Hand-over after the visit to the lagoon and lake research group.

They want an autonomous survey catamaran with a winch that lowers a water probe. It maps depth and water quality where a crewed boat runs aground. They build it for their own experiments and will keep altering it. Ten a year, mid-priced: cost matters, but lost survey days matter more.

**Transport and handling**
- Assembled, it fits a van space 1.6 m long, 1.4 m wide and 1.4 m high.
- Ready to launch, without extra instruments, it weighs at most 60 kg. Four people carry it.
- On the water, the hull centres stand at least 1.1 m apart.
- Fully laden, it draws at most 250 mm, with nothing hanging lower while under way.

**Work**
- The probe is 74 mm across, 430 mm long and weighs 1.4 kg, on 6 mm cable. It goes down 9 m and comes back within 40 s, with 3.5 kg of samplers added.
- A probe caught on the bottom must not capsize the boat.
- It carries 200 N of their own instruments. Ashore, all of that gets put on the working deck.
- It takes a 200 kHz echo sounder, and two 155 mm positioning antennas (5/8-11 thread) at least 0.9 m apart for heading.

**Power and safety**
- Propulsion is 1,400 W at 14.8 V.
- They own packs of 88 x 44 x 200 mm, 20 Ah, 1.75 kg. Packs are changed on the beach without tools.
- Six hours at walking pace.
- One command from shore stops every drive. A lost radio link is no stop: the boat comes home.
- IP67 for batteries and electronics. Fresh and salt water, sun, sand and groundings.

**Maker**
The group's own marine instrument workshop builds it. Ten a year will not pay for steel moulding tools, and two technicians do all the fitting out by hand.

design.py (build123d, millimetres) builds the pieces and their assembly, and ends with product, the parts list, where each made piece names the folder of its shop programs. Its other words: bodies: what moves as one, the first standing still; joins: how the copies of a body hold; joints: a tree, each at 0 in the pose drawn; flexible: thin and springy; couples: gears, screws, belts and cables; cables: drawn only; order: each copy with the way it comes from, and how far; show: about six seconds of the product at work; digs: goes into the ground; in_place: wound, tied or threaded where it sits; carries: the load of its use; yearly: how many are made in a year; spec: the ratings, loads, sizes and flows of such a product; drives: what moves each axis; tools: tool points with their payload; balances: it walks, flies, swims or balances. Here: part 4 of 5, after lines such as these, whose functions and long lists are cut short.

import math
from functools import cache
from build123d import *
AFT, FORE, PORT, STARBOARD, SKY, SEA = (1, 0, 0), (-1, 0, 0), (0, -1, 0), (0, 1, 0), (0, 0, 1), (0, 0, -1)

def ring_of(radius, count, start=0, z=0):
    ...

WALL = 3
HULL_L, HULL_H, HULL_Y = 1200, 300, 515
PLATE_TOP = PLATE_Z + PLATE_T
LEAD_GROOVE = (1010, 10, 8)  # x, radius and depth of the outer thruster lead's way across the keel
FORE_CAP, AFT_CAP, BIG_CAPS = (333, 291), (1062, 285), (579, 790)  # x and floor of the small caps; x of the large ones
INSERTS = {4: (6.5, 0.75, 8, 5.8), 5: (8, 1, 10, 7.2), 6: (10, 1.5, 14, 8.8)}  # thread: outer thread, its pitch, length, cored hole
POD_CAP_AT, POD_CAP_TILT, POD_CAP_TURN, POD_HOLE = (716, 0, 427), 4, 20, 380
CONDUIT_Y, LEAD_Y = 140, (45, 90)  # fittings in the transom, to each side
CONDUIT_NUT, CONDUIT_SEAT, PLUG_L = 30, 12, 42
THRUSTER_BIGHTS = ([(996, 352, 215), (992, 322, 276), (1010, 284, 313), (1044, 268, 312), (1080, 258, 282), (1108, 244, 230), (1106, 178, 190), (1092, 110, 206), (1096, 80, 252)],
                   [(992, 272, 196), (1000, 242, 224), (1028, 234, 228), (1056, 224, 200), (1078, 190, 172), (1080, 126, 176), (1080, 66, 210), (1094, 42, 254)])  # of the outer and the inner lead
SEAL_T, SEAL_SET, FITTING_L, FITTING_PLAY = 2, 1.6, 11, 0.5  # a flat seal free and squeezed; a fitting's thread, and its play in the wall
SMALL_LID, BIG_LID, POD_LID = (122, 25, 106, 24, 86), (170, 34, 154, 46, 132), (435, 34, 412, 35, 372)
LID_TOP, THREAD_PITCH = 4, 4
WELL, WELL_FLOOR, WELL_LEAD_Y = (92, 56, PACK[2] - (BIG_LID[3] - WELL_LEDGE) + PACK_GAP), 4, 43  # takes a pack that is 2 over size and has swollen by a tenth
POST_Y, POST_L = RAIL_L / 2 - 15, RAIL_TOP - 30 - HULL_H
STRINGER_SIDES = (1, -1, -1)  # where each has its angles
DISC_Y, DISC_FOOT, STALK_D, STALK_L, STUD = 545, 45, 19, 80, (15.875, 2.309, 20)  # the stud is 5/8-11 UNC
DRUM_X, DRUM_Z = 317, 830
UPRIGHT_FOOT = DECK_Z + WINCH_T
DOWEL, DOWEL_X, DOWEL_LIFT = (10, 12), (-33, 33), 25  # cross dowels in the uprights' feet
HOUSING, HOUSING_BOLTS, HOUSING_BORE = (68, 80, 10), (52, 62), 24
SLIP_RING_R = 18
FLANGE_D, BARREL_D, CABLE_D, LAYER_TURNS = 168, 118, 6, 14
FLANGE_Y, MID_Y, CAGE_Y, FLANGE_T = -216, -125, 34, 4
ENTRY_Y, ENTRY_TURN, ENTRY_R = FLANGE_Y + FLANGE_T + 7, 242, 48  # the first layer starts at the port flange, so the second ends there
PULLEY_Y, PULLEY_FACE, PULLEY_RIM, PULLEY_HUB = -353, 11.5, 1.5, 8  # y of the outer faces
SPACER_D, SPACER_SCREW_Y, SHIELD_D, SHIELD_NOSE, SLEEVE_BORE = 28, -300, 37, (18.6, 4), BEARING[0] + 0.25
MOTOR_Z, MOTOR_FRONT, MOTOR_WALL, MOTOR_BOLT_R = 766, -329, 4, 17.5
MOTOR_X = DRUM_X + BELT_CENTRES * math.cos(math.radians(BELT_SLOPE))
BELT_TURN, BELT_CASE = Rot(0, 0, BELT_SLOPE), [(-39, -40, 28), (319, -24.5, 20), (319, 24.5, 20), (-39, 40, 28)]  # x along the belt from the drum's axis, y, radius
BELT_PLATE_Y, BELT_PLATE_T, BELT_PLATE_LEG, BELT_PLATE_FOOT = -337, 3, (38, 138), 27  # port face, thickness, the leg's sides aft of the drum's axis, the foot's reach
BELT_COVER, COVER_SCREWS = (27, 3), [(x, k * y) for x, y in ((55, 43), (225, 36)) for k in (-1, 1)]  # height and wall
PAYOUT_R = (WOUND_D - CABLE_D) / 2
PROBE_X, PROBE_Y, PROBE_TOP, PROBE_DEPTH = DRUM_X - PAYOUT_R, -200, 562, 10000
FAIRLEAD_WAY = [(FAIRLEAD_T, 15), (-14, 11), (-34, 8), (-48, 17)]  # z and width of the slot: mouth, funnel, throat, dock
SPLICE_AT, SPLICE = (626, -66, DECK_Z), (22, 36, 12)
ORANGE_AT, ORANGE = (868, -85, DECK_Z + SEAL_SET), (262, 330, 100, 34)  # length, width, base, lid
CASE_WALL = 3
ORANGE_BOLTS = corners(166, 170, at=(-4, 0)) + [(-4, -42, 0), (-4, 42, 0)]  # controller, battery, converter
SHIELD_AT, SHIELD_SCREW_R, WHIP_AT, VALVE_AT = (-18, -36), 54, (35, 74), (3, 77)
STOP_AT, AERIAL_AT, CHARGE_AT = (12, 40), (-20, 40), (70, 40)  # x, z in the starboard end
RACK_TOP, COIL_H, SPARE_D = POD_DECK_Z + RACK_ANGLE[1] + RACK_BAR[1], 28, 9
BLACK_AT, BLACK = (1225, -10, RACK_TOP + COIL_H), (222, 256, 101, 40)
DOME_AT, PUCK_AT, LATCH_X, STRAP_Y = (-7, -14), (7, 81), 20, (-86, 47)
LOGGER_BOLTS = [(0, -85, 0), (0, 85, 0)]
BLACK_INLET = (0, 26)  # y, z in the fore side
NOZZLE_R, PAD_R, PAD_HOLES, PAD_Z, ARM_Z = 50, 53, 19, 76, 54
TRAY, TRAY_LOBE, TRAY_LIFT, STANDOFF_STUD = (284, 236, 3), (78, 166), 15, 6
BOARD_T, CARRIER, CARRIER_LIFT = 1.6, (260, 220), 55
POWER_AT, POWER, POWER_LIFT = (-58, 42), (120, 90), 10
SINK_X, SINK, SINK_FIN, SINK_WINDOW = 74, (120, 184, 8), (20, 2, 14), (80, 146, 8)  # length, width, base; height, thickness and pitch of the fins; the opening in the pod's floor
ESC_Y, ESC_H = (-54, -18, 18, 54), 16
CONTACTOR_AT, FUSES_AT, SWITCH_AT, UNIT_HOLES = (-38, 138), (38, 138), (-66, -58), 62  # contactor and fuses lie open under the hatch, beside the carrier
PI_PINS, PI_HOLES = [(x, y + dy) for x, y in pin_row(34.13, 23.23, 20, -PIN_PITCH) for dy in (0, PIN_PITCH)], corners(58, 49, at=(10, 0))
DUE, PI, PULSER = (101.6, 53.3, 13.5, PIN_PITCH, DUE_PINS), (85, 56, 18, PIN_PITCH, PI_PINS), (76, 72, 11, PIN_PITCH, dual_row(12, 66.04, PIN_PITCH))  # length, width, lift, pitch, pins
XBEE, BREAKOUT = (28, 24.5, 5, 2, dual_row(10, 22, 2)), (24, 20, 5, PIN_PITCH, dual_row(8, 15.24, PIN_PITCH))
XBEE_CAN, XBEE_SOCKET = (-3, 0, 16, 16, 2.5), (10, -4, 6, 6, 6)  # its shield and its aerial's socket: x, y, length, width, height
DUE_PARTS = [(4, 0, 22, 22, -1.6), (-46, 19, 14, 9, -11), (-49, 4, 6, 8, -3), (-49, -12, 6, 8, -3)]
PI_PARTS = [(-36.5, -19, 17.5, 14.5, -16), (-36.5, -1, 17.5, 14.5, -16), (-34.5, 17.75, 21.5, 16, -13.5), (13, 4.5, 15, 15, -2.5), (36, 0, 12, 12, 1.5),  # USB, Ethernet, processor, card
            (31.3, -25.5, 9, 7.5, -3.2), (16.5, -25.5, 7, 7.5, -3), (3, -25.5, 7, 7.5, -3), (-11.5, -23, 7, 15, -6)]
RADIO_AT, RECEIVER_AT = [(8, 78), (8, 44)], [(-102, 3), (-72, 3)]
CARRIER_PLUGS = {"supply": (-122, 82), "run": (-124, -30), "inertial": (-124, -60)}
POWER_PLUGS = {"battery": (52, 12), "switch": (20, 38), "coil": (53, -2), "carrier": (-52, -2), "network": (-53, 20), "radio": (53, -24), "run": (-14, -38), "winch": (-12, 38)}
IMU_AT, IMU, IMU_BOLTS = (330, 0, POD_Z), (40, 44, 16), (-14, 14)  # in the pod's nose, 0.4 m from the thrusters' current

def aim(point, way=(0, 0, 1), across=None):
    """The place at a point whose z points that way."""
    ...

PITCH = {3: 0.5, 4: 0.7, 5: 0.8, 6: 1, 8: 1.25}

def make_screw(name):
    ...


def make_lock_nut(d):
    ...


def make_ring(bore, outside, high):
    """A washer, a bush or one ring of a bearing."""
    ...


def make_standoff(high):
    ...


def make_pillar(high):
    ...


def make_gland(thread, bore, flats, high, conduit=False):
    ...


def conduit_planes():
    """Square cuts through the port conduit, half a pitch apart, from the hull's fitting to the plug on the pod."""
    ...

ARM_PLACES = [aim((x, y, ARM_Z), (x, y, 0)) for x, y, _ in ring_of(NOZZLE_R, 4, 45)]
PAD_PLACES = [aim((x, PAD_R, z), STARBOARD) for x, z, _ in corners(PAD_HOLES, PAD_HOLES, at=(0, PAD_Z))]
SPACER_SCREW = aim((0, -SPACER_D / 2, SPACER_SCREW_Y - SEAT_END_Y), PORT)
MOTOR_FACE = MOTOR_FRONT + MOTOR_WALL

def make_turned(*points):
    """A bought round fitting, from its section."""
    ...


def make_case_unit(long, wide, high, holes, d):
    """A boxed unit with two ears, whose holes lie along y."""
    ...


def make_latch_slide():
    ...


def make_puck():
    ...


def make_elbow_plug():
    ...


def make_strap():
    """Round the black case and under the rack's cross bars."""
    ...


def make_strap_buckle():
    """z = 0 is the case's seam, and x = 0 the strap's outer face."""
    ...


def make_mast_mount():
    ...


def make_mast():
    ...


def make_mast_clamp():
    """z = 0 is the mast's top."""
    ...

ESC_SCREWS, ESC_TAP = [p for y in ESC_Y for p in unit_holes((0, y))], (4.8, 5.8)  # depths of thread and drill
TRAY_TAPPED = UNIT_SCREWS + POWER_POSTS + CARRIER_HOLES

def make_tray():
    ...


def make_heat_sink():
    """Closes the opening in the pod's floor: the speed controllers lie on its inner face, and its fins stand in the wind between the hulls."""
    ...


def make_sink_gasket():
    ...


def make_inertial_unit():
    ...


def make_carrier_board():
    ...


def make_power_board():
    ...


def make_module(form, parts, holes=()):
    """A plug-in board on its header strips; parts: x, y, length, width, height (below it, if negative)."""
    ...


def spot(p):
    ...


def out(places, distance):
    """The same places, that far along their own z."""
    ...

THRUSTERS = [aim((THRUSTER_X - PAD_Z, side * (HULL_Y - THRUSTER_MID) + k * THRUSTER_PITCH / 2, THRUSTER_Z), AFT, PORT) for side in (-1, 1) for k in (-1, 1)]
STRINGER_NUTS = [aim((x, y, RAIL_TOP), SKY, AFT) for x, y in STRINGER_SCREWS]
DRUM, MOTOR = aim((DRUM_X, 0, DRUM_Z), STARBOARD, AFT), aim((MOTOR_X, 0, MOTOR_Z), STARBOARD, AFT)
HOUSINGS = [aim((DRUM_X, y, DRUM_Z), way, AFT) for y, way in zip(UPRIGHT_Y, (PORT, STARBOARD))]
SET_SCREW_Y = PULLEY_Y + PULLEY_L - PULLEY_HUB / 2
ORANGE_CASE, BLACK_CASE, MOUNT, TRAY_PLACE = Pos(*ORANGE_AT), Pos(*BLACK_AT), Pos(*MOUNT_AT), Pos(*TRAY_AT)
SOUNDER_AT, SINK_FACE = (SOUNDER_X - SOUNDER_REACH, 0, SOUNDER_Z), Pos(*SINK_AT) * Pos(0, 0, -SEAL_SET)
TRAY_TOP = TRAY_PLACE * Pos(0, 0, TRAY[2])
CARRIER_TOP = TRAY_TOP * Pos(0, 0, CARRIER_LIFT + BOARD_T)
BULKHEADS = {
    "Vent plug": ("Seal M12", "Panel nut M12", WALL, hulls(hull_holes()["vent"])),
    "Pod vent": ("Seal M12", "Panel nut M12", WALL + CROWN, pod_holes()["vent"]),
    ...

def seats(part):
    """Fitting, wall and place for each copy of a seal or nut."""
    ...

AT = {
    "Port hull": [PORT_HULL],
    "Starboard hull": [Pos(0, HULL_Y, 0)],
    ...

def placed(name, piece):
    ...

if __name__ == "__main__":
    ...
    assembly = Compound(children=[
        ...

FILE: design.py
        *placed("Latch slide", make_latch_slide()),  # Latch slide
        *placed("Logger", make_case_unit(120, 150, 45, LOGGER_BOLTS[1][1] * 2, 5.5)),  # Logger
        *placed("Logger gland", make_gland(12, 6.5, 16, 19)),  # Logger gland
        *placed("Elbow plug", make_elbow_plug()),  # Elbow plug
        *placed("Ground plate", make_ring(12.5, 102, 2)),  # Ground plate
        *placed("Dome antenna", make_turned((0, -15), (6, -15), (6, 0), (34, 0), (34, 14, 25), (7, 50, 10), (0, 50))),  # Dome antenna
        *placed("Puck antenna", make_puck()),  # Puck antenna
        *placed("Strap", make_strap()),  # Strap
        *placed("Strap buckle", make_strap_buckle()),  # Strap buckle
        *placed("Mast mount", make_mast_mount()),  # Mast mount
        *placed("Mount screw", make_screw("ISO7380 M5x20")),  # Mount screw
        *placed("Mast", make_mast()),  # Mast
        *placed("Mast screw", make_screw("ISO7380 M4x35")),  # Mast screw
        *placed("Mast nut", make_lock_nut(4)),  # Mast nut
        *placed("Mast clamp", make_mast_clamp()),  # Mast clamp
        *placed("Clamp screw", make_screw("TAPPING 3.5x13")),  # Clamp screw
        *placed("Antenna ferrule", make_turned((0, -44), (8, -44), (8, 0), (14.5, 0), (14.5, 40, 2), (0, 40))),  # Antenna ferrule
        *placed("Rod antenna", make_turned((0, 40), (12, 40), (12, 218), (13.5, 218), (13.5, 252, 6), (0, 252))),  # Rod antenna
        *placed("Radio", make_turned((0, -160), (12, -160), (15, -142), (21, -140, 2), (21, -126), (19.5, -125), (19.5, -110), (17, -108), (16.5, 0, 2), (8, 0), (8, -13), (0, -13))),  # Radio
        *placed("Tray", make_tray()),  # Tray
        *placed("Tray spacer", make_ring(5.3, 12, TRAY_LIFT)),  # Tray spacer
        *placed("Tray screw", make_screw("ISO7380 M5x30")),  # Tray screw
        *placed("Tray nut", make_lock_nut(5)),  # Tray nut
        *placed("Heat sink", make_heat_sink()),  # Heat sink
        *placed("Sink gasket", make_sink_gasket()),  # Sink gasket
        *placed("Sink washer", make_ring(5.3, 10, 1)),  # Sink washer
        *placed("Sink screw", make_screw("ISO7380 M5x20")),  # Sink screw
        *placed("Speed controller", make_case_unit(30, 50, ESC_H, UNIT_HOLES, 3.4)),  # Speed controller
        *placed("Contactor", make_case_unit(44, 48, 42, UNIT_HOLES, 3.4)),  # Contactor
        *placed("Fuse block", make_case_unit(44, 50, 28, UNIT_HOLES, 3.4)),  # Fuse block
        *placed("Network switch", make_case_unit(64, 50, 20, UNIT_HOLES, 3.4)),  # Network switch
        *placed("Unit screw", make_screw("ISO4762 M3x6")),  # Unit screw
        *placed("Short standoff", make_standoff(POWER_LIFT)),  # Short standoff
        *placed("Long standoff", make_standoff(CARRIER_LIFT)),  # Long standoff
        *placed("Power board", make_power_board()),  # Power board
        *placed("Power board screw", make_screw("ISO7380 M3x6")),  # Power board screw
        *placed("Carrier board", make_carrier_board()),  # Carrier board
        *placed("Carrier screw", make_screw("ISO7380 M3x6")),  # Carrier screw
        *placed("Navigation controller", make_module(DUE, DUE_PARTS)),  # Navigation controller
        *placed("Echo controller", make_module(DUE, DUE_PARTS)),  # Echo controller
        *placed("Computer", make_module(PI, PI_PARTS, PI_HOLES)),  # Computer
        *placed("Computer pillar", make_pillar(PI[2])),  # Computer pillar
        *placed("Computer screw", make_screw("ISO7380 M2.5x6")),  # Computer screw
        *placed("Echo generator", make_module(PULSER, [(-8, -2, 17, 17, 24), (-20, 22, 18, 14, 5), (-24, -16, 9, 9, 6), (8, -12, 9, 9, 6), (8, -26, 9, 9, 6), (22, 24, 24, 9, 10)])),  # Echo generator
        *placed("Radio module", make_module(XBEE, [XBEE_CAN, XBEE_SOCKET])),  # Radio module
        *placed("Short-range radio", make_module(XBEE, [XBEE_CAN])),  # Short-range radio
        *placed("GNSS receiver", make_module(BREAKOUT, [(0, 0, 12, 12, 2.5)])),  # GNSS receiver
        *placed("Inertial unit", make_inertial_unit()),  # Inertial unit
        *placed("Inertial screw", make_screw("ISO7380 M4x12")),  # Inertial screw
    ])

# ---------------------------------------------------------------- words for the product
RED, DRUM_RED, PRINT_RED = "#d2363c plastic", "#d02434 plastic", "#e62a3c plastic"
BLACK_PLASTIC, CASE_BLACK, ORANGE_PLASTIC, SHIELD_ORANGE = "#1d1d20 plastic", "#2b2c31 plastic", "#f04c2c plastic", "#f47a26 plastic"
THRUSTER = "flooded brushless thruster motor 100 mm, 16 V 350 W 24 A"
WINCH_MOTOR = "planetary gear motor 42 mm, 24 V 2.8 A, 110 rpm, 2.7 N m, shaft 8 x 25 in ball bearings for 300 N, with encoder and a holding brake of 2.3 N m at the shaft, IP65"
SLIP_RING_UNIT = "capsule slip ring 22 mm, 6 circuits, 2 A, IP65"
PROBE = "multiparameter water probe 74 x 430, 12 V, RS-485"
ORANGE_UNIT, BLACK_UNIT = "watertight case 336 x 300 x 140, IP67", "watertight case 280 x 250 x 142, IP67"
LASHING = "lashing strap 18 mm, webbing, with buckle"
ROD_ANTENNA = "omnidirectional antenna 2.4 GHz, type N, IP67"


def thread(male, d, pitch, start, end, place=(0, 0, 0)):
    ends = [[round(v, 3) for v in p.position] for z in (start, end) for p in out([place], z)]
    return {"male": male, "d": d, "pitch": pitch, "from": ends[0], "to": ends[1]}


def neck_thread(lid, male):
    return thread(male, lid[2], THREAD_PITCH, 2 if male else lid[3] + LID_TOP - lid[1], lid[3])


def made(folder, material, finish, *threads):
    return {"folder": folder, "material": material, "finish": finish, **({"threads": list(threads)} if threads else {})}


def bought(name, material, finish, grams, *threads):
    return {"bought": name, "material": material, "finish": finish, "grams": grams, **({"threads": list(threads)} if threads else {})}


def stainless(name):
    return {"bought": name, "material": "stainless steel 316", "finish": "stainless steel"}


def insert(d, grams):
    outside, pitch, long, _ = INSERTS[d]
    return bought(f"self-tapping threaded insert M{d}, outside {outside} x {pitch}, {long} long", "stainless steel 316", "stainless steel", grams, thread(True, outside, -pitch, 0, -long), thread(False, d, PITCH[d], 0, -long))


def tie(wide, grams):
    return {**bought(f"cable tie {wide} mm, UV-proof", "PA6", BLACK_PLASTIC, grams), "flexible": True}


def flat_seal(bore, outside):
    return bought(f"flat sealing washer {bore} x {outside} x {SEAL_T} EPDM", "rubber EPDM", "black rubber", round((outside ** 2 - bore ** 2) / 500, 1))


def standoff(high, grams):
    return bought(f"hexagon standoff M3 x {high}, male-female", "brass C360", "brass", grams, thread(True, 3, 0.5, 0, -STANDOFF_STUD), thread(False, 3, 0.5, high, high - 7))


GLAND = bought("cable gland M16 x 1.5, IP68", "PA6", BLACK_PLASTIC, 8, thread(True, 16, 1.5, 0, -FITTING_L))
SMALL_GLAND = bought("cable gland M12 x 1.5, IP68", "PA6", BLACK_PLASTIC, 5, thread(True, 12, 1.5, 0, -FITTING_L))
VENT = bought("membrane vent plug M12 x 1.5, 4 l/min at 7 kPa, IP68", "PA6", BLACK_PLASTIC, 7, thread(True, 12, 1.5, 0, -FITTING_L))
CONDUIT_LENGTH = {**bought("corrugated conduit NW 17, 470 long", "PA6", BLACK_PLASTIC, 38), "flexible": True}
HEAVY_WASHER = bought("heavy washer DIN 7349 M5", "stainless steel 316", "stainless steel", 2.4)


def copies(*names):
    return [f"{name}-{k + 1}" for name in names for k in range(len(AT[name]))]


def xyz(v):
    return [round(c, 4) + 0 for c in v]


def put(name, travel=45, way=None, only=None):
    """Steps that bring a piece's copies in, each down its own z unless a way is given."""
    ways = {}
    for k in range(len(AT[name])) if only is None else only:
        ways.setdefault(tuple(xyz(way or Plane(AT[name][k]).z_dir)), []).append(f"{name}-{k + 1}")
    return [{"put": names, "from": list(w), "travel": travel} for w, names in ways.items()]


def together(names, way, travel):
    return [{"put": names, "from": xyz(way), "travel": travel}]


def group(name, steps, way, travel):
    return [{"group": name, "steps": steps}, {"put": ["@" + name], "from": xyz(way), "travel": travel}]


def by_hatch(name, k, hatch):
    """The step for a nut that is brought in through a hatch, whose middle is (x, y to either side, z inside)."""
    plane = Plane(AT[name][k])
    off, (x, y, z) = plane.offset(60).origin, hatch
    over = Vector(x - off.X, math.copysign(y, off.Y) - off.Y)
    return {"put": [f"{name}-{k + 1}"], "path": [xyz(move) for move in (plane.z_dir * 60, over * 0.15 + (0, 0, z - off.Z), over * 0.85, (0, 0, 200))]}


def sealed_in(name, copy=None, under=(), hatch=None):
    """A fitting, or one copy of it, goes on its seal and takes its nut from inside."""
    which, (seal, nut, _, places) = slice(None) if copy is None else slice(copy, copy + 1), BULKHEADS[name]
    own = lambda part: [k for k, seat in enumerate(seats(part)) if seat[0] == name][which]
    return [*put(seal, only=own(seal)), *under, *put(name, 60, only=range(len(places))[which]), *([by_hatch(nut, k, hatch) for k in own(nut)] if hatch else put(nut, 50, only=own(nut)))]


def slid_in(*numbers):
    """Slot nuts come in from the end of their profile."""
    steps = []
    for k in numbers:
        plane = Plane(AT["Slot nut M6"][k])
        way = SKY if abs(plane.x_dir.Z) > 0.5 else (0, math.copysign(1, plane.origin.Y), 0)
        steps += put("Slot nut M6", POST_L + 10, way, [k])
    return steps


def pairs(name, hosts, how):
    """Joins each copy to its host; the copies are shared evenly among the hosts."""
    guests = copies(name)
    return [[guest, hosts[k * len(hosts) // len(guests)], how] for k, guest in enumerate(guests)]


def through(place, outside, inward=True, shift=(0, 0)):
    """A cable's points through a gland."""
    way = Plane(place).z_dir * (-1 if inward else 1)
    return [((place * Pos(*shift, z)).position, way) for z in (outside, -14)[::1 if inward else -1]]


def lead(d, finish, *points, body="frame"):
    """A cable through points; one that has no direction of its own takes it from its neighbours."""
    points = [tuple(p) for p in points]
    at = [Vector(p[0] if len(p) == 2 else p) for p in points]
    ways = [Vector(p[1]) if len(p) == 2 else (at[min(k + 1, len(at) - 1)] - at[k]).normalized() + (at[k] - at[max(k - 1, 0)]).normalized() if 0 < k < len(at) - 1 else at[max(k, 1)] - at[max(k, 1) - 1] for k, p in enumerate(points)]
    return {"d": d, "finish": finish, "through": [[body, xyz(p), xyz(w.normalized())] for p, w in zip(at, ways)]}


def point(place, x=0, y=0, z=0):
    return tuple((spot(place) * Pos(x, y, z)).position)


def tray_point(x, y, z):
    return point(TRAY_TOP, x, y, z)


def power_plug(name, way=SEA, dy=0):
    """A lead's end in one of the power board's plugs."""
    x, y = POWER_PLUGS[name]
    return tray_point(POWER_AT[0] + x, POWER_AT[1] + y + dy, POWER_LIFT + 10), way


def carrier_plug(name):
    """A lead's way round the carrier's fore edge, into one of its plugs."""
    x, y = CARRIER_PLUGS[name]
    return tray_point(x - 24, y, CARRIER_LIFT - 6), (tray_point(x - 26, y, CARRIER_LIFT + 12), SKY), (tray_point(x - 13, y, CARRIER_LIFT + 26), AFT), (point(CARRIER_TOP, x, y, 10), SEA)


def plug_face(place, z, shift=(0, 0)):
    """A lead's end on the outer or inner face of a bulkhead plug; it runs inward."""
    return point(place, *shift, z), -Plane(place).z_dir


def side_cables(k):
    """The leads of the port (k = -1) or starboard (1) hull."""
    i, hull = (k + 1) // 2, lambda x, y, z: (x, k * (HULL_Y - y), z)
    planes, side = conduit_planes(), lambda v: (v.X, -k * v.Y, v.Z)
    planes = [planes[0].offset(-32), *planes[:-5:8], planes[-1]]
    conduit = lambda shift: [(side(p.from_local_coords((*shift, 0))), side(p.z_dir)) for p in planes]
    socket_face = lambda shift: plug_face(AT["Hull plug"][i], -FITTING_L, shift)
    cables = []
    *cores, coax = [p[:2] for p in ring_of(4.3, 5, 162)]
    for n, x in enumerate(BIG_CAPS):  # each pack: plus to the contactor, minus to the return bar
        for minus, (finish, (u, v), z) in enumerate((("red plastic", CONTACTOR_AT, 34), ("black plastic", FUSES_AT, 16))):
            a, b, lane, core = 5 * minus - 2.5, 5 * n, 2 * i + n, cores[2 * n + minus]
            cables.append(lead(4.5, finish, (hull(x + 27 + a, 4, 308), (0, -k, 0)), hull(x + 12 + a, 32, 305), (hull(x + a, WELL_LEAD_Y, 284), SEA), hull(x + 20, 52 + a, 240 + b), hull(x + 90, 62 + a, 228 + b), hull(955 + a, 60, 248 + b), *conduit(core)))
            over = [(985 + b, -100, 335 - a), (975 + b, 120, 335 - a)] if k < 0 else [(985, 160 + b, 360 - a)]
            cables.append(lead(4.5, finish, socket_face(core), *over, (tray_point(150, v + 44 + 5 * lane, z), FORE), (tray_point(u + 40 - 10 * lane, v + 44 + 5 * lane, z), FORE), (tray_point(u + 15 - 10 * lane, v + 22, z), PORT)))
    socket = (AT["Disc antenna"][i] * Pos(28, 26, 6)).position
    cables.append(lead(4.5, "black plastic", (socket, SEA), tuple(socket + (14, 0, -48)), hull(1020, 0, 382), *through(AT["Cap gland"][i], 30), hull(1050, 20, 255), hull(990, 55, 250), *conduit(coax)))
    cables.append(lead(4.5, "black plastic", socket_face(coax), (985, k * 110, 390), (860, k * 20, 412), (680, 3, 412), (tray_point(*RECEIVER_AT[i], CARRIER_LIFT + 10.7), SEA)))
    for n in (0, 1):  # the outer lead crosses in the keel's groove, over the plate; the bights of both reach the widest setting
        number, (x, _, deep) = 3 * i - k * n, LEAD_GROOVE
        motor, plug, y, z = AT["Nozzle"][number].position, AT["Thruster plug"][number], LEAD_Y[1 - n], PLATE_TOP + deep / 2
        outer = [motor + (14, -k * 16, -4), motor + (-6, -k * 42, -22), (hull(x, -36, z), (0, -k, 0)), (hull(x, 66, z), (0, -k, 0)), hull(x, 100, 44), hull(x - 6, 146, 132)]
        inner = [motor + (14, 0, 16), motor + (2, -k * 8, 44), hull(1020, 190, 150)]
        bight = [(x, k * y, z) for x, y, z in THRUSTER_BIGHTS[n]]
        cables.append(lead(6.5, "black rubber", *(inner if n else outer), *bight, (1120, k * (y - 6), 288), ((1147, k * (y + 2), 332), SKY), plug_face(plug, PLUG_L)))
        cables.append(lead(6.5, "black rubber", plug_face(plug, -FITTING_L), (930, ESC_Y[number], 358), (tray_point(SINK_X + 50, ESC_Y[number], 30), FORE), (tray_point(SINK_X + 16, ESC_Y[number], ESC_TOP), SEA)))
    return cables


def case_point(x, y, z):
    return point(ORANGE_CASE, x, y, z)


def lid_lead(d, finish, at, loop, *rest):
    """A lead from a fitting in the orange lid, by a slack loop toward the hinge."""
    return lead(d, finish, (case_point(*at, sum(ORANGE[2:]) - 9), SEA), *[case_point(*p) for p in loop], *rest)


def black_point(x, y, z):
    return point(BLACK_CASE, x, y, z)


def thruster_parts(k):
    return [f"{name}-{k + 1}" for name in ("Nozzle", "Stator base", "Nose cone", "Stator")] + [f"Thruster bearing-{2 * k + n}" for n in (1, 2)] + spinning(k)


def spinning(k):
    return [f"Rotor-{k + 1}", f"Shaft collar-{k + 1}", f"{('Right', 'Left')[k % 2]} propeller-{k // 2 + 1}"]


def drive_unit(i):
    """Two thrusters with their grids, on their plate."""
    steps = put("Thruster plate", only=[i])
    for k in (2 * i, 2 * i + 1):
        steps += group(f"thruster {k + 1}", together(thruster_parts(k), SKY, 120) + put("Grid", 70, FORE, [k]) + put("Grid screw", 20, only=range(4 * k, 4 * k + 4)), SKY, 40)
    return group(f"drive {i + 1}", steps + put("Pad screw", only=range(8 * i, 8 * i + 8)), SEA, 140)


def stringer(name, k, ends, deck_nuts):
    """A stringer with its nuts and angles, set between the rails; each nut slides in from the nearer end."""
    middle, steps = AT[name][k].position.X, put(name, only=[k])
    beside = [2 * end + n for end in ends for n in (1, 0)]
    for nut in deck_nuts + [len(STRINGER_NUTS) + n for n in beside]:
        steps += put("Slot nut M5", 140, AFT if AT["Slot nut M5"][nut].position.X > middle else FORE, [nut])
    steps += put("Stringer angle", 20, (0, STRINGER_SIDES[k], 0), ends) + put("Stringer screw", 20, only=beside)
    return group(f"{name.lower()} {k + 1}", steps, SKY, 45)


def drum_bearing(i):
    four = range(4 * i, 4 * i + 4)
    way = Plane(HOUSINGS[i]).z_dir
    steps = (put("Bearing housing", only=[i]) + together([f"Bearing outer ring-{i + 1}", f"Bearing inner ring-{i + 1}"], -way, 20) + put("Upright", 30, -way, [i])
             + put("Cross dowel", 20, STARBOARD, [2 * i, 2 * i + 1]) + put("Guard", only=[i]) + put("Housing screw", only=four) + put("Housing washer", 15, only=four) + put("Housing nut", 15, only=four))
    return group(f"upright {i + 1}", steps, way, 130)


HULLS, PROPELLERS = ["Port hull-1", "Starboard hull-1"], ["port outer propeller", "port inner propeller", "starboard inner propeller", "starboard outer propeller"]
PAYOUT = math.radians(PAYOUT_R)  # mm of cable a degree
PLUG_IN = ("Navigation controller", "Echo controller", "Echo generator", "Radio module", "Short-range radio", "GNSS receiver")
CONTROLLER_TOP, WINCH_PLUG = (ORANGE_BOLTS[0][0], CASE_WALL + 32), AT["Winch plug"][0]
ENTRY = DRUM * Rot(0, 0, ENTRY_TURN)

POD_HATCH = (POD_CAP_AT[0], 0, 350)
ESC_TOP, SUPPLY_TOP = ESC_H - SEAL_SET - WALL - TRAY_LIFT - TRAY[2], (ORANGE_BOLTS[4][0], CASE_WALL + 22)
LOGGER_TOP, PROBE_PARTS = CASE_WALL + 45, copies("Probe", "Probe ring", "Probe plug", "Probe sensors")
RADIO_SOCKET = point(AT["Radio module"][0], *XBEE_SOCKET[:2], XBEE[2] + BOARD_T + XBEE_SOCKET[4])
STOP_LEAD = [(case_point(CONTROLLER_TOP[0] + 16, 56, CONTROLLER_TOP[1]), SKY), case_point(-44, 68, 62), case_point(4, 108, 46), *through(AT["Stop gland"][0], 22, False),  # from the winch controller into the pod
             (882, 140, 730), (885, 190, 694), (890, 290, 668), (893, 340, 600), (893, 344, 420), (890, 322, 320), (884, 262, 258), (880, 185, 232),
             *through(AT["Pod gland"][4], 34), (872, 118, 346), (tray_point(122, 84, 40), FORE), (tray_point(22, 82, 42), FORE)]
FAIRLEAD_EYE = [PROBE_X, PROBE_Y, UPRIGHT_FOOT + FAIRLEAD_WAY[2][0]]

product = {
    "name": "Autonomous survey catamaran with probe winch",
    "yearly": 10,
    "pieces": {
        "Port hull": made("port_hull", "HDPE", RED),
        "Starboard hull": made("starboard_hull", "HDPE", RED),
        "Pod": made("pod", "HDPE", RED),
        "Small neck": bought("weld-in tank neck for cap 122", "HDPE", BLACK_PLASTIC, 55, neck_thread(SMALL_LID, True)),
        "Large neck": bought("weld-in tank neck for cap 170, with basket ledge", "HDPE", BLACK_PLASTIC, 150, neck_thread(BIG_LID, True)),
        "Pod neck": bought("weld-in tank neck for lid 435", "HDPE", BLACK_PLASTIC, 420, neck_thread(POD_LID, True)),
        "Small seal": bought("O-ring 93 x 3 EPDM", "rubber EPDM", "black rubber", 2.5),
        "Large seal": bought("O-ring 140 x 3 EPDM", "rubber EPDM", "black rubber", 3.7),
        "Pod seal": bought("sponge ring 382 x 10, soft closed-cell EPDM with skin, 30 kPa at 25 %", "foam", "black rubber", 28),
        "Fore cap": bought("threaded tank cap 122, IP67", "PP", BLACK_PLASTIC, 70, neck_thread(SMALL_LID, False)),
        "Aft cap": bought("threaded tank cap 122, IP67, drilled for a gland", "PP", BLACK_PLASTIC, 70, neck_thread(SMALL_LID, False)),
        "Large cap": bought("threaded tank cap 170, IP67", "PP", BLACK_PLASTIC, 150, neck_thread(BIG_LID, False)),
        "Pod cap": bought("threaded tank lid 435, IP67", "PP", BLACK_PLASTIC, 950, neck_thread(POD_LID, False)),
        "Battery well": made("battery_well", "PA12", "dark grey plastic"),
        "Well screw": stainless("TAPPING 3.5x13"),
        "Battery pack": bought("lithium polymer battery pack 4S 14.8 V 20 Ah with protection board, fuse and thermistor", "PVC", "blue plastic", 1750),
        "Well liner": bought("self-adhesive soft foam pad 60 x 150 x 8", "foam", "dark grey plastic", 3),
        "Pack strap": {**bought("battery strap 20 mm with pull loop, webbing", "fabric", BLACK_PLASTIC, 8), "flexible": True},
        "Pack pad": bought("self-adhesive foam pad 30 x 40 x 16", "foam", "dark grey plastic", 2),
        "Insert M6": insert(6, 4.5),
        "Insert M4": insert(4, 1.1),
        "Pod insert M6": insert(6, 4.5),
        "Pod insert M5": insert(5, 2.1),
        "Vent plug": VENT,
        "Pod vent": VENT,
        "Cleat": bought("nylon cleat 110", "PA6", BLACK_PLASTIC, 18),
        "Cleat screw": stainless("ISO7380 M4x35"),
        "Conduit fitting": bought("conduit gland M20 x 1.5 with claws and conduit seal, IP68", "PA6", BLACK_PLASTIC, 16, thread(True, 20, 1.5, 0, -FITTING_L)),
        "Hull plug": bought("circular connector with plug and conduit backshell, 4 pins 40 A and one coax, IP68 mated or open, M25", "PA6", BLACK_PLASTIC, 60, thread(True, 25, 1.5, 0, -FITTING_L)),
        "Port conduit": CONDUIT_LENGTH,
        "Starboard conduit": CONDUIT_LENGTH,
        "Cap gland": GLAND,
        "Pod gland": GLAND,
        "Thruster plug": bought("circular connector with plug, 3 pins 30 A, IP68 mated or open, M20", "PA6", BLACK_PLASTIC, 35, thread(True, 20, 1.5, 0, -FITTING_L)),
        "Main switch": bought("sealed rotary main switch M16, 24 V 5 A, IP67", "PA6", BLACK_PLASTIC, 25, thread(True, 16, 1.5, 0, -FITTING_L)),
        "Camera": bought("bulkhead network camera 8 MP, 110 degrees, 12 V 2 W, IP67", "aluminium 6061-T6", "black paint", 60, thread(True, 20, 1.5, 0, -12)),
        "Seal M6": flat_seal(6, 10),
        "Seal M12": flat_seal(12, 18),
        "Seal M16": flat_seal(16, 22),
        "Seal M19": flat_seal(19, 25),
        "Seal M20": flat_seal(20, 26),
        "Seal M25": flat_seal(25, 32),
        "Wide gasket": flat_seal(12, 44),
        "Panel nut M6": bought("panel nut M6 x 0.75", "brass C360", "chrome", 0.5, thread(False, 6, 0.75, 0, 2)),
        "Panel nut M12": bought("panel nut M12 x 1.5", "PA6", BLACK_PLASTIC, 1, thread(False, 12, 1.5, 0, 5)),
        "Panel nut M16": bought("panel nut M16 x 1.5", "PA6", BLACK_PLASTIC, 1.3, thread(False, 16, 1.5, 0, 5)),
        "Panel nut M19": bought("panel nut M19 x 1", "brass C360", "chrome", 3.5, thread(False, 19, 1, 0, 3)),
        "Panel nut M20": bought("panel nut M20 x 1.5", "PA6", BLACK_PLASTIC, 1.6, thread(False, 20, 1.5, 0, 5)),
        "Panel nut M25": bought("panel nut M25 x 1.5", "PA6", BLACK_PLASTIC, 1.8, thread(False, 25, 1.5, 0, 5)),
        "Blanking screw": stainless("ISO7380 M5x12"),
        "Thruster plate": made("thruster_plate", "aluminium 5052-H32", "black paint"),
        "Plate washer": bought("large washer ISO7093 M6, 18 x 1.6", "stainless steel 316", "stainless steel", 2.8),
        "Plate screw": stainless("ISO7380 M6x20"),
        "Pad screw": stainless("ISO10642 M3x10"),
        "Nozzle": bought(THRUSTER, "PC", BLACK_PLASTIC, 95, *[thread(False, 3, 0.5, 0, -7, p) for p in PAD_PLACES]),
        "Stator base": bought(THRUSTER, "PC", BLACK_PLASTIC, 25, *[thread(False, 3, 0.5, -5.1, -12.6, p) for p in ARM_PLACES]),
        "Nose cone": bought(THRUSTER, "PC", BLACK_PLASTIC, 20),
        "Stator": bought(THRUSTER, "copper", "copper", 38),
        "Thruster bearing": bought(THRUSTER, "acetal (POM)", "white plastic", 0.2),
        "Shaft collar": bought(THRUSTER, "stainless steel 316", "stainless steel", 4),
        "Rotor": bought(THRUSTER, "stainless steel 316", "stainless steel", 56),
        "Right propeller": bought(THRUSTER, "PC", "#2f7fe0 plastic", 15),
        "Left propeller": bought(THRUSTER, "PC", "#2f7fe0 plastic", 15),
        "Grid": made("grid", "PA12", BLACK_PLASTIC),
        "Grid screw": stainless("ISO7380 M3x14"),
        "Fore beam": made("fore_beam", "aluminium 6063-T6", "aluminium"),
        "Aft beam": made("aft_beam", "aluminium 6063-T6", "aluminium"),
        "Beam washer": bought("heavy washer DIN 7349 M6", "stainless steel 316", "stainless steel", 4.6),
        "Beam screw": stainless("ISO7380 M6x45"),
        "Tape": {**bought("insulating tape 19 mm", "PVC", BLACK_PLASTIC, 1.5), "flexible": True},
        "Post": made("post", "aluminium 6063-T6", "aluminium"),
        "Rail": made("rail", "aluminium 6063-T6", "aluminium"),
        "End cap": bought("end cap for profile 30 x 30, barbed peg", "PA6", BLACK_PLASTIC, 3),
        "Corner bracket": bought("cast corner bracket 28 x 28 for profile 30, slot 8", "aluminium A380", "aluminium", 18),
        "Bracket screw": stainless("ISO7380 M6x12"),
        "Slot nut M6": bought("T-slot nut for profile 30, slot 8, M6", "stainless steel 304", "stainless steel", 7, thread(False, 6, 1, -0.6, -6.6)),
        "Short stringer": made("short_stringer", "aluminium 6063-T6", "aluminium"),
        "Long stringer": made("long_stringer", "aluminium 6063-T6", "aluminium"),
        "Stringer angle": made("stringer_angle", "aluminium 6063-T6", "aluminium"),
        "Rail screw": stainless("ISO7380 M6x10"),
        "Stringer screw": stainless("ISO7380 M5x8"),
        "Stringer cap": bought("end cap for profile 20 x 20, barbed peg", "PA6", BLACK_PLASTIC, 1.4),
        "Slot nut M5": bought("T-slot nut for profile 20, slot 6, M5", "stainless steel 304", "stainless steel", 2, thread(False, 5, 0.8, -0.6, -4.5)),
        "Deck": made("deck", "aluminium 5052-H32", "#e6e6f4 paint"),
        "Deck screw": stainless("ISO7380 M6x10"),
        "Edge screw": stainless("ISO7380 M5x8"),
        "Winch plate": made("winch_plate", "aluminium 5052-H32", "#cfd0da paint"),
        "Winch plate screw": stainless("ISO7380 M6x14"),
        "Disc bracket": made("disc_bracket", "PA12", BLACK_PLASTIC),
        "Disc washer": stainless("ISO7089 M6"),
        "Disc screw": stainless("ISO7380 M6x20"),
        "Stalk": made("stalk", "stainless steel 316", "stainless steel", thread(False, 8, 1.25, 0, 18), thread(True, *STUD[:2], STALK_L + 4, STALK_L + STUD[2])),
        "Stalk washer": stainless("ISO7089 M8"),
        "Stalk screw": stainless("ISO4762 M8x30"),
        "Disc antenna": bought("GNSS survey antenna 155, 3 to 12 V, 5/8-11 UNC, IP67", "ASA", "white plastic", 360, thread(False, *STUD[:2], 0, STUD[2] + 2)),
        "Sounder bracket": made("sounder_bracket", "aluminium 5052-H32", "aluminium"),
        "Sounder screw": stainless("ISO7380 M5x16"),
        "Echo transducer": bought("echo transducer 200 kHz, 12 degrees, with temperature sensor, stem M20", "PVC", BLACK_PLASTIC, 220, thread(True, 20, 1.5, 0, 24)),
        "Transducer nut": bought("nylon lock nut M20 x 1.5", "PA6", BLACK_PLASTIC, 4, thread(False, 20, 1.5, 0, 8)),
        "Angle": bought("angle bracket 42 x 34 x 32 x 2", "stainless steel 304", "stainless steel", 33),
        "Angle screw": stainless("ISO7380 M5x16"),
        "Angle nut": stainless("ISO7040 M5"),
        "Fairlead": made("fairlead", "PA12", "#cfd0da plastic"),
        "Fairlead screw": stainless("ISO7380 M5x25"),
        "Fairlead nut": stainless("ISO7040 M5"),
        "Upright": made("upright", "plywood", "#ddd6c8 paint"),
        "Cross dowel": bought("cross dowel barrel nut M5, 10 x 12, slotted", "stainless steel 304", "stainless steel", 6, thread(False, 5, 0.8, -DOWEL[0] / 2, DOWEL[0] / 2)),
        "Dowel screw": stainless("ISO7380 M5x40"),
        "Upright washer": stainless("ISO7089 M6"),
        "Upright screw": stainless("ISO7380 M6x35"),
        "Upright nut": stainless("ISO7040 M6"),
        "Bearing housing": made("bearing_housing", "aluminium 6061-T6", "#c8202c paint", *[thread(False, 3, 0.5, 0, HOUSING[2], p) for p in ring_of(SLIP_RING_R, 3)]),
        "Bearing outer ring": stainless("BEARING 6902"),
        "Bearing inner ring": stainless("BEARING 6902"),
        "Guard": made("guard", "stainless steel 304", "stainless steel"),
        "Housing screw": stainless("ISO7380 M4x40"),
        "Housing washer": stainless("ISO7089 M4"),
        "Housing nut": stainless("ISO10511 M4"),
        "Drum shaft": made("drum_shaft", "stainless steel 316", "stainless steel", thread(False, 5, 0.8, PULLEY_Y + 1, PULLEY_Y + 13)),
        "Drum flange": made("drum_flange", "PA12", DRUM_RED),
        "Spool": made("spool", "PA12", DRUM_RED),
        "Cage": made("cage", "PA12", DRUM_RED),
        "Drum pin": bought("slotted spring pin ISO 8752 4 x 30, heavy duty", "stainless spring steel 301", "stainless steel", 1.8),
        "Flange screw": stainless("TAPPING 4.2x19"),
        "Cage screw": stainless("TAPPING 3.5x16"),
        "Wound cable": bought("probe cable, 4 cores with aramid, 6 mm, 12 m", "TPU", "#3a3d42 plastic", 520),
        "Flange tie": tie(2.5, 0.2),
        "Drum plug": bought("in-line connector with screw terminals, 4 pins, 5 A, IP68", "PA6", BLACK_PLASTIC, 22),
        "Plug tie": tie(3.6, 0.5),
        "Bearing shield": made("bearing_shield", "acetal (POM)", BLACK_PLASTIC),
        "Pulley spacer": made("pulley_spacer", "aluminium 6061-T6", "aluminium", thread(False, 5, 0.8, 0, (SLEEVE_BORE - SPACER_D) / 2, SPACER_SCREW)),
        "Spacer set screw": stainless("ISO4026 M5x6"),
        "Drum pulley": bought("timing pulley HTD 5M, 36 teeth, 9 mm belt, bore 12", "aluminium 6061-T6", "#9a9c9a paint", 105, thread(False, 5, 0.8, 6, 15, aim((0, 0, SET_SCREW_Y - PULLEY_Y), AFT))),
        "Drum set screw": stainless("ISO4026 M5x10"),
        "Shaft washer": HEAVY_WASHER,
        "Shaft screw": stainless("ISO7380 M5x12"),
        "Slip ring": bought(SLIP_RING_UNIT, "PC", BLACK_PLASTIC, 22),
        "Slip ring rotor": bought(SLIP_RING_UNIT, "PC", BLACK_PLASTIC, 6),
        "Rubber coupling": bought("silicone tube 7 x 10, 9 long", "silicone", "white plastic", 0.4),
        "Slip ring screw": stainless("ISO7380 M3x10"),
        "Belt": {**bought("timing belt HTD 5M, 9 wide, endless, 720 long, 144 teeth", "rubber", "black rubber", 22), "flexible": True},
        "Belt plate": made("belt_plate", "aluminium 5052-H32", "#cfd0da paint", *[thread(False, 3, 0.5, 0, BELT_PLATE_T, BELT_TURN * Pos(*p)) for p in COVER_SCREWS]),
        "Belt plate screw": stainless("ISO7380 M5x16"),
        "Belt plate nut": stainless("ISO7040 M5"),
        "Belt cover": made("belt_cover", "PA12", PRINT_RED),
        "Belt cover screw": stainless("ISO7380 M3x8"),
        "Motor bed": made("motor_bed", "PETG", PRINT_RED),
        "Bed screw": stainless("TAPPING 4.2x16"),
        "Bed insert": {"bought": "INSERT M4x8"},
        "Guide strip": made("guide_strip", "PETG", PRINT_RED),
        "Strip screw": stainless("TAPPING 2.9x19"),
        "Motor housing": made("motor_housing", "PA12", PRINT_RED),
        "Slide washer": stainless("ISO7089 M4"),
        "Lug screw": stainless("ISO4762 M4x40"),
        "Foot screw": stainless("ISO4762 M4x16"),
        "Tension screw": stainless("ISO4762 M4x25"),
        "Gear motor": bought(WINCH_MOTOR, "steel C45", "zinc steel", 620, *[thread(False, 4, 0.7, 0, 8, p) for p in ring_of(MOTOR_BOLT_R, 4)]),
        "Brake and encoder": bought(WINCH_MOTOR, "ABS", "#55585e plastic", 140),
        "Motor shaft": bought(WINCH_MOTOR, "steel C45", "steel", 20),
        "Motor screw": stainless("ISO7380 M4x10"),
        "Motor pulley": bought("timing pulley HTD 5M, 18 teeth, 9 mm belt, bore 8", "aluminium 6061-T6", "#9a9c9a paint", 32, thread(False, 4, 0.7, 4, 11, aim((0, 0, SET_SCREW_Y - PULLEY_Y), AFT))),
        "Motor set screw": stainless("ISO4026 M4x8"),
        "Lead splice": bought("gel-filled branch connector, 12 terminals, 24 V, 5 A, for leads of 5 to 7 mm, IP68", "PP", BLACK_PLASTIC, 14),
        "Probe": bought(PROBE, "acetal (POM)", BLACK_PLASTIC, 1100),
        "Probe ring": bought(PROBE, "stainless steel 316", "stainless steel", 7),
        "Probe plug": bought(PROBE, "PA6", "#cfc8c8 plastic", 28),
        "Probe sensors": bought(PROBE, "titanium grade 2", "stainless steel", 250),
        "Orange case": bought(ORANGE_UNIT, "PP", ORANGE_PLASTIC, 950),
        "Orange lid": bought(ORANGE_UNIT, "PP", ORANGE_PLASTIC, 560),
        "Hinge pin": bought(ORANGE_UNIT, "stainless steel 304", "stainless steel", 62),
        "Orange handle": bought(ORANGE_UNIT, "PP", BLACK_PLASTIC, 70),
        "Orange latch": bought(ORANGE_UNIT, "PA6", BLACK_PLASTIC, 15),
        "Winch controller": bought("motor controller 24 V 10 A with encoder input, brake output, isolated safe-torque-off input, current limit, two RS-485 ports and sensor input", "aluminium 6061-T6", "aluminium", 240),
        "Winch battery": bought("lithium-ion battery 24 V 6 Ah with balancing protection board, charge port, fuse and thermistor", "ABS", "blue plastic", 950),
        "Probe supply": bought("DC converter, 18 to 36 V in, 12 V 1 A and 5 V 1 A out", "aluminium 6061-T6", "aluminium", 85),
        "Case screw": stainless("ISO7380 M5x20"),
        "Seal M5": flat_seal(5, 16),
        "Case nut": stainless("ISO7040 M5"),
        "Winch plug": bought("circular connector with plug, 12 pins, 5 A, IP68, M20", "PA6", BLACK_PLASTIC, 35, thread(True, 20, 1.5, 0, -12)),
        "Winch button": bought("latching push button 19 mm, 24 V 5 A, IP67", "PA6", BLACK_PLASTIC, 15, thread(True, 19, 1, 0, -12)),
        "Stop gland": SMALL_GLAND,
        "Aerial gland": SMALL_GLAND,
        "Charge socket": bought("keyed charging socket with screw cap, 2 pins, 30 V 4 A, IP68, M12", "PA6", BLACK_PLASTIC, 12, thread(True, 12, 1.5, 0, -FITTING_L)),
        "Shield ring": made("shield_ring", "PETG", SHIELD_ORANGE),
        "Sensor shield": made("sensor_shield", "PA12", SHIELD_ORANGE),
        "Shield screw": stainless("ISO10642 M4x20"),
        "Seal M4": flat_seal(4, 9),
        "Shield nut": stainless("DIN1587 M4"),
        "Air sensor": bought("air temperature and humidity sensor 5 V, M12, IP67", "PA6", "white plastic", 15, thread(True, 12, 1.5, 0, -FITTING_L)),
        "Whip antenna": bought("whip antenna 868 MHz with bulkhead socket, IP67", "TPU", BLACK_PLASTIC, 12, thread(True, 6, 0.75, 0, -9)),
        "Case valve": bought("pressure relief valve M12", "PA6", "#33363c plastic", 12, thread(True, 12, 1.5, 0, -FITTING_L)),
        "Rack angle": made("rack_angle", "aluminium 6063-T6", "black paint"),
        "Rack screw": stainless("ISO7380 M5x16"),
        "Rack bar": made("rack_bar", "aluminium 6063-T6", "black paint"),
        "Bar washer": stainless("ISO7089 M5"),
        "Bar screw": stainless("ISO7380 M5x16"),
        "Bar nut": stainless("ISO7040 M5"),
        "Spare cable": bought("sensor cable 9 mm, coil of 10 m", "TPU", "#e6c619 plastic", 700),
        "Coil tie": tie(3.6, 0.6),
        "Black case": bought(BLACK_UNIT, "PP", CASE_BLACK, 620),
        "Black lid": bought(BLACK_UNIT, "PP", CASE_BLACK, 380),
        "Black handle": bought(BLACK_UNIT, "PP", CASE_BLACK, 70),
        "Black latch": bought(BLACK_UNIT, "PA6", BLACK_PLASTIC, 22),
        "Latch slide": bought(BLACK_UNIT, "PA6", "#b9c0c8 plastic", 3),
        "Logger": bought("data logger with GNSS receiver and LTE modem, 12 V 6 W", "aluminium 6061-T6", "aluminium", 450),
        "Logger gland": SMALL_GLAND,
        "Elbow plug": bought("circular connector with elbow plug, 8 pins, IP68, M20", "PA6", BLACK_PLASTIC, 40, thread(True, 20, 1.5, 0, -FITTING_L)),
        "Ground plate": bought("antenna ground plate 102", "aluminium 5052-H32", "aluminium", 43),
        "Dome antenna": bought("GNSS dome antenna 68, 3 to 12 V, stud M12, IP67", "ASA", "#5a5e66 plastic", 120, thread(True, 12, 1.5, 0, -15)),
        "Puck antenna": bought("LTE antenna, stud M12, IP67", "ASA", "white plastic", 60, thread(True, 12, 1.5, 0, -FITTING_L)),
        "Strap": {**bought(LASHING, "fabric", "#a9cfe0 plastic", 22), "flexible": True},
        "Strap buckle": bought(LASHING, "PA6", "#2f7d4c plastic", 3),
        "Mast mount": bought("ratchet antenna mount for a 20 mm tube", "PA6-GF30", BLACK_PLASTIC, 150),
        "Mount screw": stainless("ISO7380 M5x20"),
        "Mast": made("mast", "aluminium 6063-T6", "#d9d6da paint"),
        "Mast screw": stainless("ISO7380 M4x35"),
        "Mast nut": stainless("ISO10511 M4"),
        "Mast clamp": made("mast_clamp", "PA12", "#2c2e33 plastic"),
        "Clamp screw": stainless("TAPPING 3.5x13"),
        "Antenna ferrule": bought(ROD_ANTENNA, "brass C360", "chrome", 70, thread(True, 16, 1.058, -32, -44)),
        "Rod antenna": bought(ROD_ANTENNA, "PVC", "white plastic", 70),
        "Radio": bought("outdoor broadband radio 2.4 GHz, 24 V 7 W, type N, IP67", "ASA", BLACK_PLASTIC, 180, thread(False, 16, 1.058, 0, -13)),
        "Tray": made("tray", "aluminium 5052-H32", "aluminium", *[thread(False, 3, 0.5, 0, TRAY[2], p) for p in TRAY_TAPPED]),
        "Tray spacer": bought(f"spacer 12 x 5.3 x {TRAY_LIFT}", "aluminium 6061-T6", "aluminium", 3.7),
        "Tray screw": stainless("ISO7380 M5x30"),
        "Tray nut": stainless("ISO7040 M5"),
        "Heat sink": made("heat_sink", "aluminium 6063-T6", "aluminium", *[thread(False, 3, 0.5, 0, -ESC_TAP[0], p) for p in ESC_SCREWS]),
        "Sink gasket": made("sink_gasket", "rubber EPDM", "black rubber"),
        "Sink washer": stainless("ISO7089 M5"),
        "Sink screw": stainless("ISO7380 M5x20"),
        "Speed controller": bought("brushless speed controller 7-26 V 35 A, reversible, with telemetry and a settable ramp", "aluminium 6061-T6", "#2450a0 paint", 40),
        "Contactor": bought("contactor 120 A, coil 9 to 36 V, 3 W", "PBT-GF30", BLACK_PLASTIC, 130),
        "Fuse block": bought("fuse block 100 A with four 30 A fuses and return bar", "PBT-GF30", "#b03030 plastic", 90),
        "Network switch": bought("Ethernet switch, 5 ports, with passive PoE and serial converter, 12 V 2 W", "ABS", "#44474d plastic", 70),
        "Unit screw": stainless("ISO4762 M3x6"),
        "Short standoff": standoff(POWER_LIFT, 2),
        "Long standoff": standoff(CARRIER_LIFT, 11),
        "Power board": made("power_board", "FR4", "green plastic"),
        "Power board screw": stainless("ISO7380 M3x6"),
        "Carrier board": made("carrier_board", "FR4", BLACK_PLASTIC),
        "Carrier screw": stainless("ISO7380 M3x6"),
        "Navigation controller": bought("Arduino Due, 5 V 1 W", "FR4", "#1b7f9c plastic", 36),
        "Echo controller": bought("Arduino Due, 5 V 1 W", "FR4", "#1b7f9c plastic", 36),
        "Computer": bought("Raspberry Pi 4, 5 V 6 W", "FR4", "green plastic", 46),
        "Computer pillar": bought(f"hexagon standoff M2.5 x {PI[2]}, female-female", "brass C360", "brass", 2.6, thread(False, 2.5, 0.45, 0, PI[2])),
        "Computer screw": stainless("ISO7380 M2.5x6"),
        "Echo generator": bought("echo pulse generator module 200 kHz, 9 to 18 V, 3 W", "FR4", "green plastic", 45),
        "Radio module": bought("XBee radio module 868 MHz with aerial socket, 3.3 V 0.5 W", "FR4", "#1c3f8f plastic", 5),
        "Short-range radio": bought("XBee radio module 2.4 GHz with printed aerial, 3.3 V 0.2 W", "FR4", "#1c3f8f plastic", 4),
        "GNSS receiver": bought("GNSS receiver module with antenna feed, 3.3 V 0.2 W", "FR4", BLACK_PLASTIC, 4),
        "Inertial unit": bought("inertial unit in a case, 10 degrees of freedom, 3.3 V", "ABS", "#1c3f8f plastic", 25, *[thread(False, 4, 0.7, 0, 9, (0, y, 0)) for y in IMU_BOLTS]),
        "Inertial screw": stainless("ISO7380 M4x12"),
    },
    "bodies": {
        "frame": HULLS,
        **{name: spinning(k) for k, name in enumerate(PROPELLERS)},
        "drum": copies("Drum shaft", "Drum flange", "Spool", "Cage", "Drum pin", "Flange screw", "Cage screw", "Wound cable", "Flange tie", "Drum plug", "Plug tie", "Bearing inner ring",
                       "Bearing shield", "Pulley spacer", "Spacer set screw", "Drum pulley", "Drum set screw", "Shaft washer", "Shaft screw", "Slip ring rotor", "Rubber coupling"),
        "winch motor": copies("Motor shaft", "Motor pulley", "Motor set screw"),
        "probe": PROBE_PARTS,
    },
    "joins": [  # a screw or stud that has no lock nut takes thread locker
        *pairs("Small neck", HULLS, "weld"), *pairs("Large neck", HULLS, "weld"), *pairs("Pod neck", ["Pod-1"], "weld"),
        *pairs("Battery pack", copies("Battery well"), "rests"), *pairs("Pack pad", copies("Battery pack"), "glue"),
        *pairs("Well liner", copies("Battery well"), "glue"), *pairs("Pack strap", copies("Battery pack"), "tie"),
        *pairs("End cap", ["Fore beam-1", "Rail-1", "Aft beam-1", "Rail-2"] * 2, "press"), *pairs("Stringer cap", copies("Short stringer"), "press"),
        *pairs("Bed insert", ["Motor bed-1"], "press"),  # knurled, and melted in
        *pairs("Bearing outer ring", copies("Bearing housing"), "press"), *pairs("Bearing inner ring", ["Drum shaft-1"], "press"),
        ["Drum pin-1", "Drum shaft-1", "press"], ["Rubber coupling-1", "Drum shaft-1", "press"], ["Slip ring rotor-1", "Rubber coupling-1", "press"],
        *pairs("Strap", ["Black lid-1"], "tie"), *pairs("Strap", ["Rack bar-1"], "tie"), *pairs("Strap", ["Rack bar-2"], "tie"),
        ["Spare cable-1", "Rack bar-1", "rests"], ["Spare cable-1", "Rack bar-2", "rests"],
        ["Coil tie-1", "Spare cable-1", "tie"], *pairs("Tape", ["Fore beam-1", "Aft beam-1"], "glue"), ["Flange tie-1", "Drum flange-1", "tie"],
        *pairs("Plug tie", ["Drum shaft-1"], "tie"), *pairs("Plug tie", ["Drum plug-1"], "tie"), ["Lead splice-1", "Deck-1", "rests"],
        *[[module, "Carrier board-1", "solder"] for module in copies(*PLUG_IN)],  # their socket strips are soldered, and the modules plug into these
    ],
    "joints": [
        *[{"name": name, "type": "hinge", "on": "frame", "moves": name, "at": xyz(place.position), "axis": list(FORE)} for name, place in zip(PROPELLERS, out(THRUSTERS, ARM_Z))],  # plus drives a right-hand one ahead
        {"name": "drum", "type": "hinge", "on": "frame", "moves": "drum", "at": [DRUM_X, MID_Y, DRUM_Z], "axis": list(PORT), "range": [0, round(PROBE_DEPTH / PAYOUT)]},
        {"name": "winch motor", "type": "hinge", "on": "frame", "moves": "winch motor", "at": [MOTOR_X, MOTOR_FACE, MOTOR_Z], "axis": list(PORT)},
        {"name": "probe", "type": "cord", "on": "frame", "moves": "probe", "at": FAIRLEAD_EYE, "axis": list(SEA), "range": [0, PROBE_DEPTH]},
    ],
    "couples": [
        {"follows": "winch motor", "drive": "drum", "between": ["Motor pulley-1", "Drum pulley-1"], "belt": "Belt-1"},
        {"follows": "probe", "drive": "drum", "ratio": PAYOUT, "drum": "Wound cable-1"},  # drawn for the outer layer; the inner one pays out a tenth less
    ],
    "drives": [
        *[{"joint": name, "by": [f"Stator-{k + 1}", f"Rotor-{k + 1}"], "rated": 0.5, "peak": 0.8, "speed": 21000} for k, name in enumerate(PROPELLERS)],
        {"joint": "drum", "by": ["Gear motor-1", "Motor shaft-1"], "rated": 4.6, "peak": 4.6, "speed": 280, "brake": True},  # rated by the belt's 162 N; the controller holds this limit in starting too
    ],
    "tools": [{"on": "Probe-1", "at": [PROBE_X, PROBE_Y, PROBE_TOP - 300], "payload_kg": 3.5}],
    "balances": True,  # it floats
    "digs": PROBE_PARTS,  # it sinks in the water below the keels
    # Rails
    #   14.8 V, 95 A: four fused packs in parallel, each by two 4 mm2 cores through a conduit and a hull plug to the contactor (120 A) and the fuse block (4 x 30 A).
    #   14.8 V, 3 A (12 to 16.8): through the power board's fuse and the main switch; the contactor's coil, and the carrier, which makes 5 V and 3.3 V for its modules and the disc antennas.
    #   12 V, 1.6 A: the power board's converter, from 9 to 36 V; network switch, camera and logger take 0.85 A.  5 V, 0.5 A: spare port.  24 V, 0.3 A: mast radio.
    #   Camera, logger and radio draw their supply through their network leads.
    #   24 V, 5 A: the winch's own battery in the orange case, through the push button to its controller and to the probe supply: 12 V, 1 A for the probe, 5 V for the air sensor.
    #   It is charged at 2 A through the capped socket in the case's starboard end, with the lid shut. The lid's three leads have loops that let it open to 110 degrees.
    # Drives and inputs
    #   Each thruster: its own 35 A speed controller on the heat sink, by its lead and plug in the transom; pulses and telemetry on the carrier's motor plug.
    #   The speed controllers take 10 s from rest to full thrust and 3 s back, which keeps the pitching couple under the hulls' righting moment.
    #   Winch motor, brake and encoder: the winch controller, by the splice and the pale lead. Probe: cable, drum plug, slip ring, the same splice and lead.
    #   Disc antennas: the two receivers, by coax through the aft caps, conduits and hull plugs. Transducer: the echo generator, through a floor gland. Inertial unit: the carrier.
    #   Winch controller: RS-485 to the network switch's serial converter, in one lead with the stop pair. Long-range radio module: by coax to the whip on the orange lid, 0.7 m over the water.
    #   The winch homes with the probe's plug in the fairlead's dock, at a low current, and counts turns from there, each layer at its own radius; the probe's pressure gives the depth.
    #   Snag: the controller stops hauling at the rated 4.6 N m and pays out, and the brake slips at the same torque, so that the line pulls 74 N at most.
    #   The carrier's RS-232, obstacle, sensor and supply ports are spare.
    #   Stop: the contactor's coil and the winch controller's safe-torque-off input hang on one switched pair, so that all five drives stop together and the winch's brake falls in.
    #   A halt from the shore, by either link, or the end of the navigation controller's heartbeat ramps the thrust down; 4.5 s later the power board drops the pair. The main switch drops it at once.
    #   A latch keeps it dead, after power-on too, until the operator arms it; the navigation controller reads the halt and the latch. A lost link is no halt: the boat hauls its probe and returns home.
    "cables": [
        {"d": CABLE_D, "finish": "#3a3d42 plastic", "through": [["frame", [DRUM_X - PAYOUT_R, PROBE_Y, DRUM_Z], list(SEA)], ["frame", FAIRLEAD_EYE, list(SEA)], ["probe", [PROBE_X, PROBE_Y, PROBE_TOP + 88], list(SEA)]]},
        *side_cables(-1), *side_cables(1),
        lead(5, "#e4e0d8 plastic", ((DRUM_X, 120, DRUM_Z), STARBOARD), (338, 146, 815), (368, 130, 777), (397, 112, 743), (454, 80, 722), (537, 42, 706), (605, -8, 704), (point(SPLICE_AT, 0, SPLICE[1] / 2, 6), PORT)),
        lead(6.5, "#e4e0d8 plastic", (point(SPLICE_AT, 5, -SPLICE[1] / 2, 6), PORT), (648, -150, 714), (667, -213, 726), (696, -292, 712), (735, -326, 709), (782, -332, 738), through(WINCH_PLUG, 50)[0]),
        lead(6, "#e4e0d8 plastic", *through(WINCH_PLUG, 10), case_point(-70, -110, 56), (case_point(CONTROLLER_TOP[0], -50, CONTROLLER_TOP[1]), SEA)),
        lead(5, "#e4e0d8 plastic", ((MOTOR_X, MOTOR_FACE + 134, MOTOR_Z), STARBOARD), (606, -160, 756), (615, -126, 718), (point(SPLICE_AT, -5, -SPLICE[1] / 2, 6), STARBOARD)),
        lead(4, "red plastic", case_point(ORANGE_BOLTS[2][0] - 35, -50, 55), case_point(10, -85, 62), (AT["Winch button"][0] * Pos(0, 0, -28)).position),
        lead(4, "red plastic", (AT["Winch button"][0] * Pos(-5, 0, -28)).position, case_point(-24, -86, 50), case_point(CONTROLLER_TOP[0] + 50, -56, 30), case_point(CONTROLLER_TOP[0] + 36, -40, 25)),
        lead(4, "black plastic", case_point(ORANGE_BOLTS[2][0] - 35, 56, 25), case_point(CONTROLLER_TOP[0] + 36, 56, 25)),
        *[lead(3, finish, case_point(CONTROLLER_TOP[0] + 36, y, 16), case_point(SUPPLY_TOP[0] - 22, y, 16)) for y, finish in ((-10, "red plastic"), (10, "black plastic"))],
        lead(3, "yellow plastic", (case_point(SUPPLY_TOP[0], -20, SUPPLY_TOP[1]), SKY), case_point(-30, -70, 66), case_point(-54, -120, 68), (point(WINCH_PLUG, 6, 0, -12), PORT)),
        lid_lead(2.5, "red plastic", (SHIELD_AT[0], SHIELD_AT[1] + 3), [(4, -44, 106), (66, -78, 112), (108, -56, 104), (108, -6, 88), (70, 6, 82), (18, 2, 72)], (case_point(SUPPLY_TOP[0], 0, SUPPLY_TOP[1]), SEA)),
        lid_lead(3, "black plastic", (SHIELD_AT[0], SHIELD_AT[1] - 2), [(2, -52, 106), (66, -86, 112), (115, -60, 104), (115, -2, 88), (70, 14, 82), (10, 14, 82), (-60, -8, 72)], (case_point(CONTROLLER_TOP[0], -18, CONTROLLER_TOP[1]), SEA)),
        *[lead(2.5, finish, plug_face(AT["Charge socket"][0], -FITTING_L, (dx, 0)), (case_point(CHARGE_AT[0] + dx, 70, CHARGE_AT[1]), PORT)) for dx, finish in ((-3, "red plastic"), (3, "black plastic"))],
        lead(6, "black plastic", *STOP_LEAD, tray_point(-46, 76, 46), power_plug("winch")),
        lead(3, "blue plastic", *STOP_LEAD, tray_point(-36, 50, 48), tray_point(-62, -14, 44), (tray_point(SWITCH_AT[0], SWITCH_AT[1] + 20, 20), SEA)),  # the RS-485 pair, which leaves the stop lead's sheath in the pod
        lid_lead(5, "black plastic", WHIP_AT, [(52, 56, 104), (90, 46, 100), (115, 78, 98), (108, 122, 94), (66, 138, 90), (16, 116, 84), (-22, 108, 58)], *through(AT["Aerial gland"][0], 22, False),
                 (852, 140, 730), (864, 190, 694), (880, 290, 668), (886, 340, 600), (886, 344, 420), (882, 322, 320), (872, 262, 258), (852, 188, 232), *through(AT["Pod gland"][5], 34),
                 (832, 142, 376), (792, 122, 412), (748, 98, 418), (RADIO_SOCKET, SEA)),
        lead(6, "black plastic", ((AT["Radio"][0] * Pos(0, 0, -160)).position, SEA), (1053, 148, 734), (1038, 132, 677), (1046, 110, 610), *through(AT["Pod gland"][1], 44), (1010, 60, 405), (850, -120, 350), tray_point(-30, -110, 25), tray_point(SWITCH_AT[0], SWITCH_AT[1] - 32, 12)),
        lead(6, "black plastic", black_point(-60, *BLACK_INLET), *through(AT["Logger gland"][1], 22, False), (1060, -2, 528), (1004, 29, 516), (960, 61, 530), (956, 104, 545), (1000, 104, 552), *through(AT["Pod gland"][0], 34), (960, 70, 400), (860, -112, 345), tray_point(-20, -108, 16), tray_point(SWITCH_AT[0] + 14, SWITCH_AT[1] - 32, 12)),
        lead(5, "#33343a plastic", black_point(-50, -75, 30), *through(AT["Logger gland"][0], 24, False), (1110, -240, 505), (1050, -300, 430), (938, -312, 366), (850, -322, 330), (782, -330, 316), (696, -320, 308), (608, -274, 316),
             (521, -244, 310), (474, -238, 305), (456, -258, 304), (488, -279, 304), (522, -272, 298), (531, -238, 286), (508, -186, 262), (512, -120, 245), *through(AT["Pod gland"][3], 34), (560, -66, 335), tray_point(SWITCH_AT[0] - 25, SWITCH_AT[1], 14)),
        lead(SPARE_D, "#e6c619 plastic", (1302, -36, RACK_TOP + 8), (1318, -62, RACK_TOP + 4), (1328, -86, 466), (1305, -100, 416), (1272, -110, 361), (1210, -115, 317), (1136, -112, 270), (1052, -90, 268), (900, -54, 250), (620, -52, 238), (540, -36, 214),
             (point(SOUNDER_AT, 3.5, 0, 36), SEA)),
        lead(SPARE_D, "#e6c619 plastic", ((AT["Elbow plug"][0] * Pos(0, -26, 38)).position, SEA), (1195, -168, RACK_TOP + 24)),

        lead(5, "black plastic", ((AT["Elbow plug"][0] * Pos(0, 0, -FITTING_L)).position, STARBOARD), (black_point(-30, -75, 36), STARBOARD)),
        *[lead(3, "black plastic", (black_point(*at, sum(BLACK[2:]) - 9), SEA), black_point(at[0] + 20, at[1] * 0.7, 90), (black_point(30, at[1] / 2, LOGGER_TOP), SEA)) for at in (DOME_AT, PUCK_AT)],
        lead(5, "black plastic", (point(SOUNDER_AT, -4.5, 0, 36), SKY), (514, 10, 210), *through(AT["Pod gland"][2], 34), (538, -4, 360), (574, -10, 400), (700, -28, 408), (785, -34, 422), (tray_point(100, -34, CARRIER_LIFT + 24.2), SEA)),
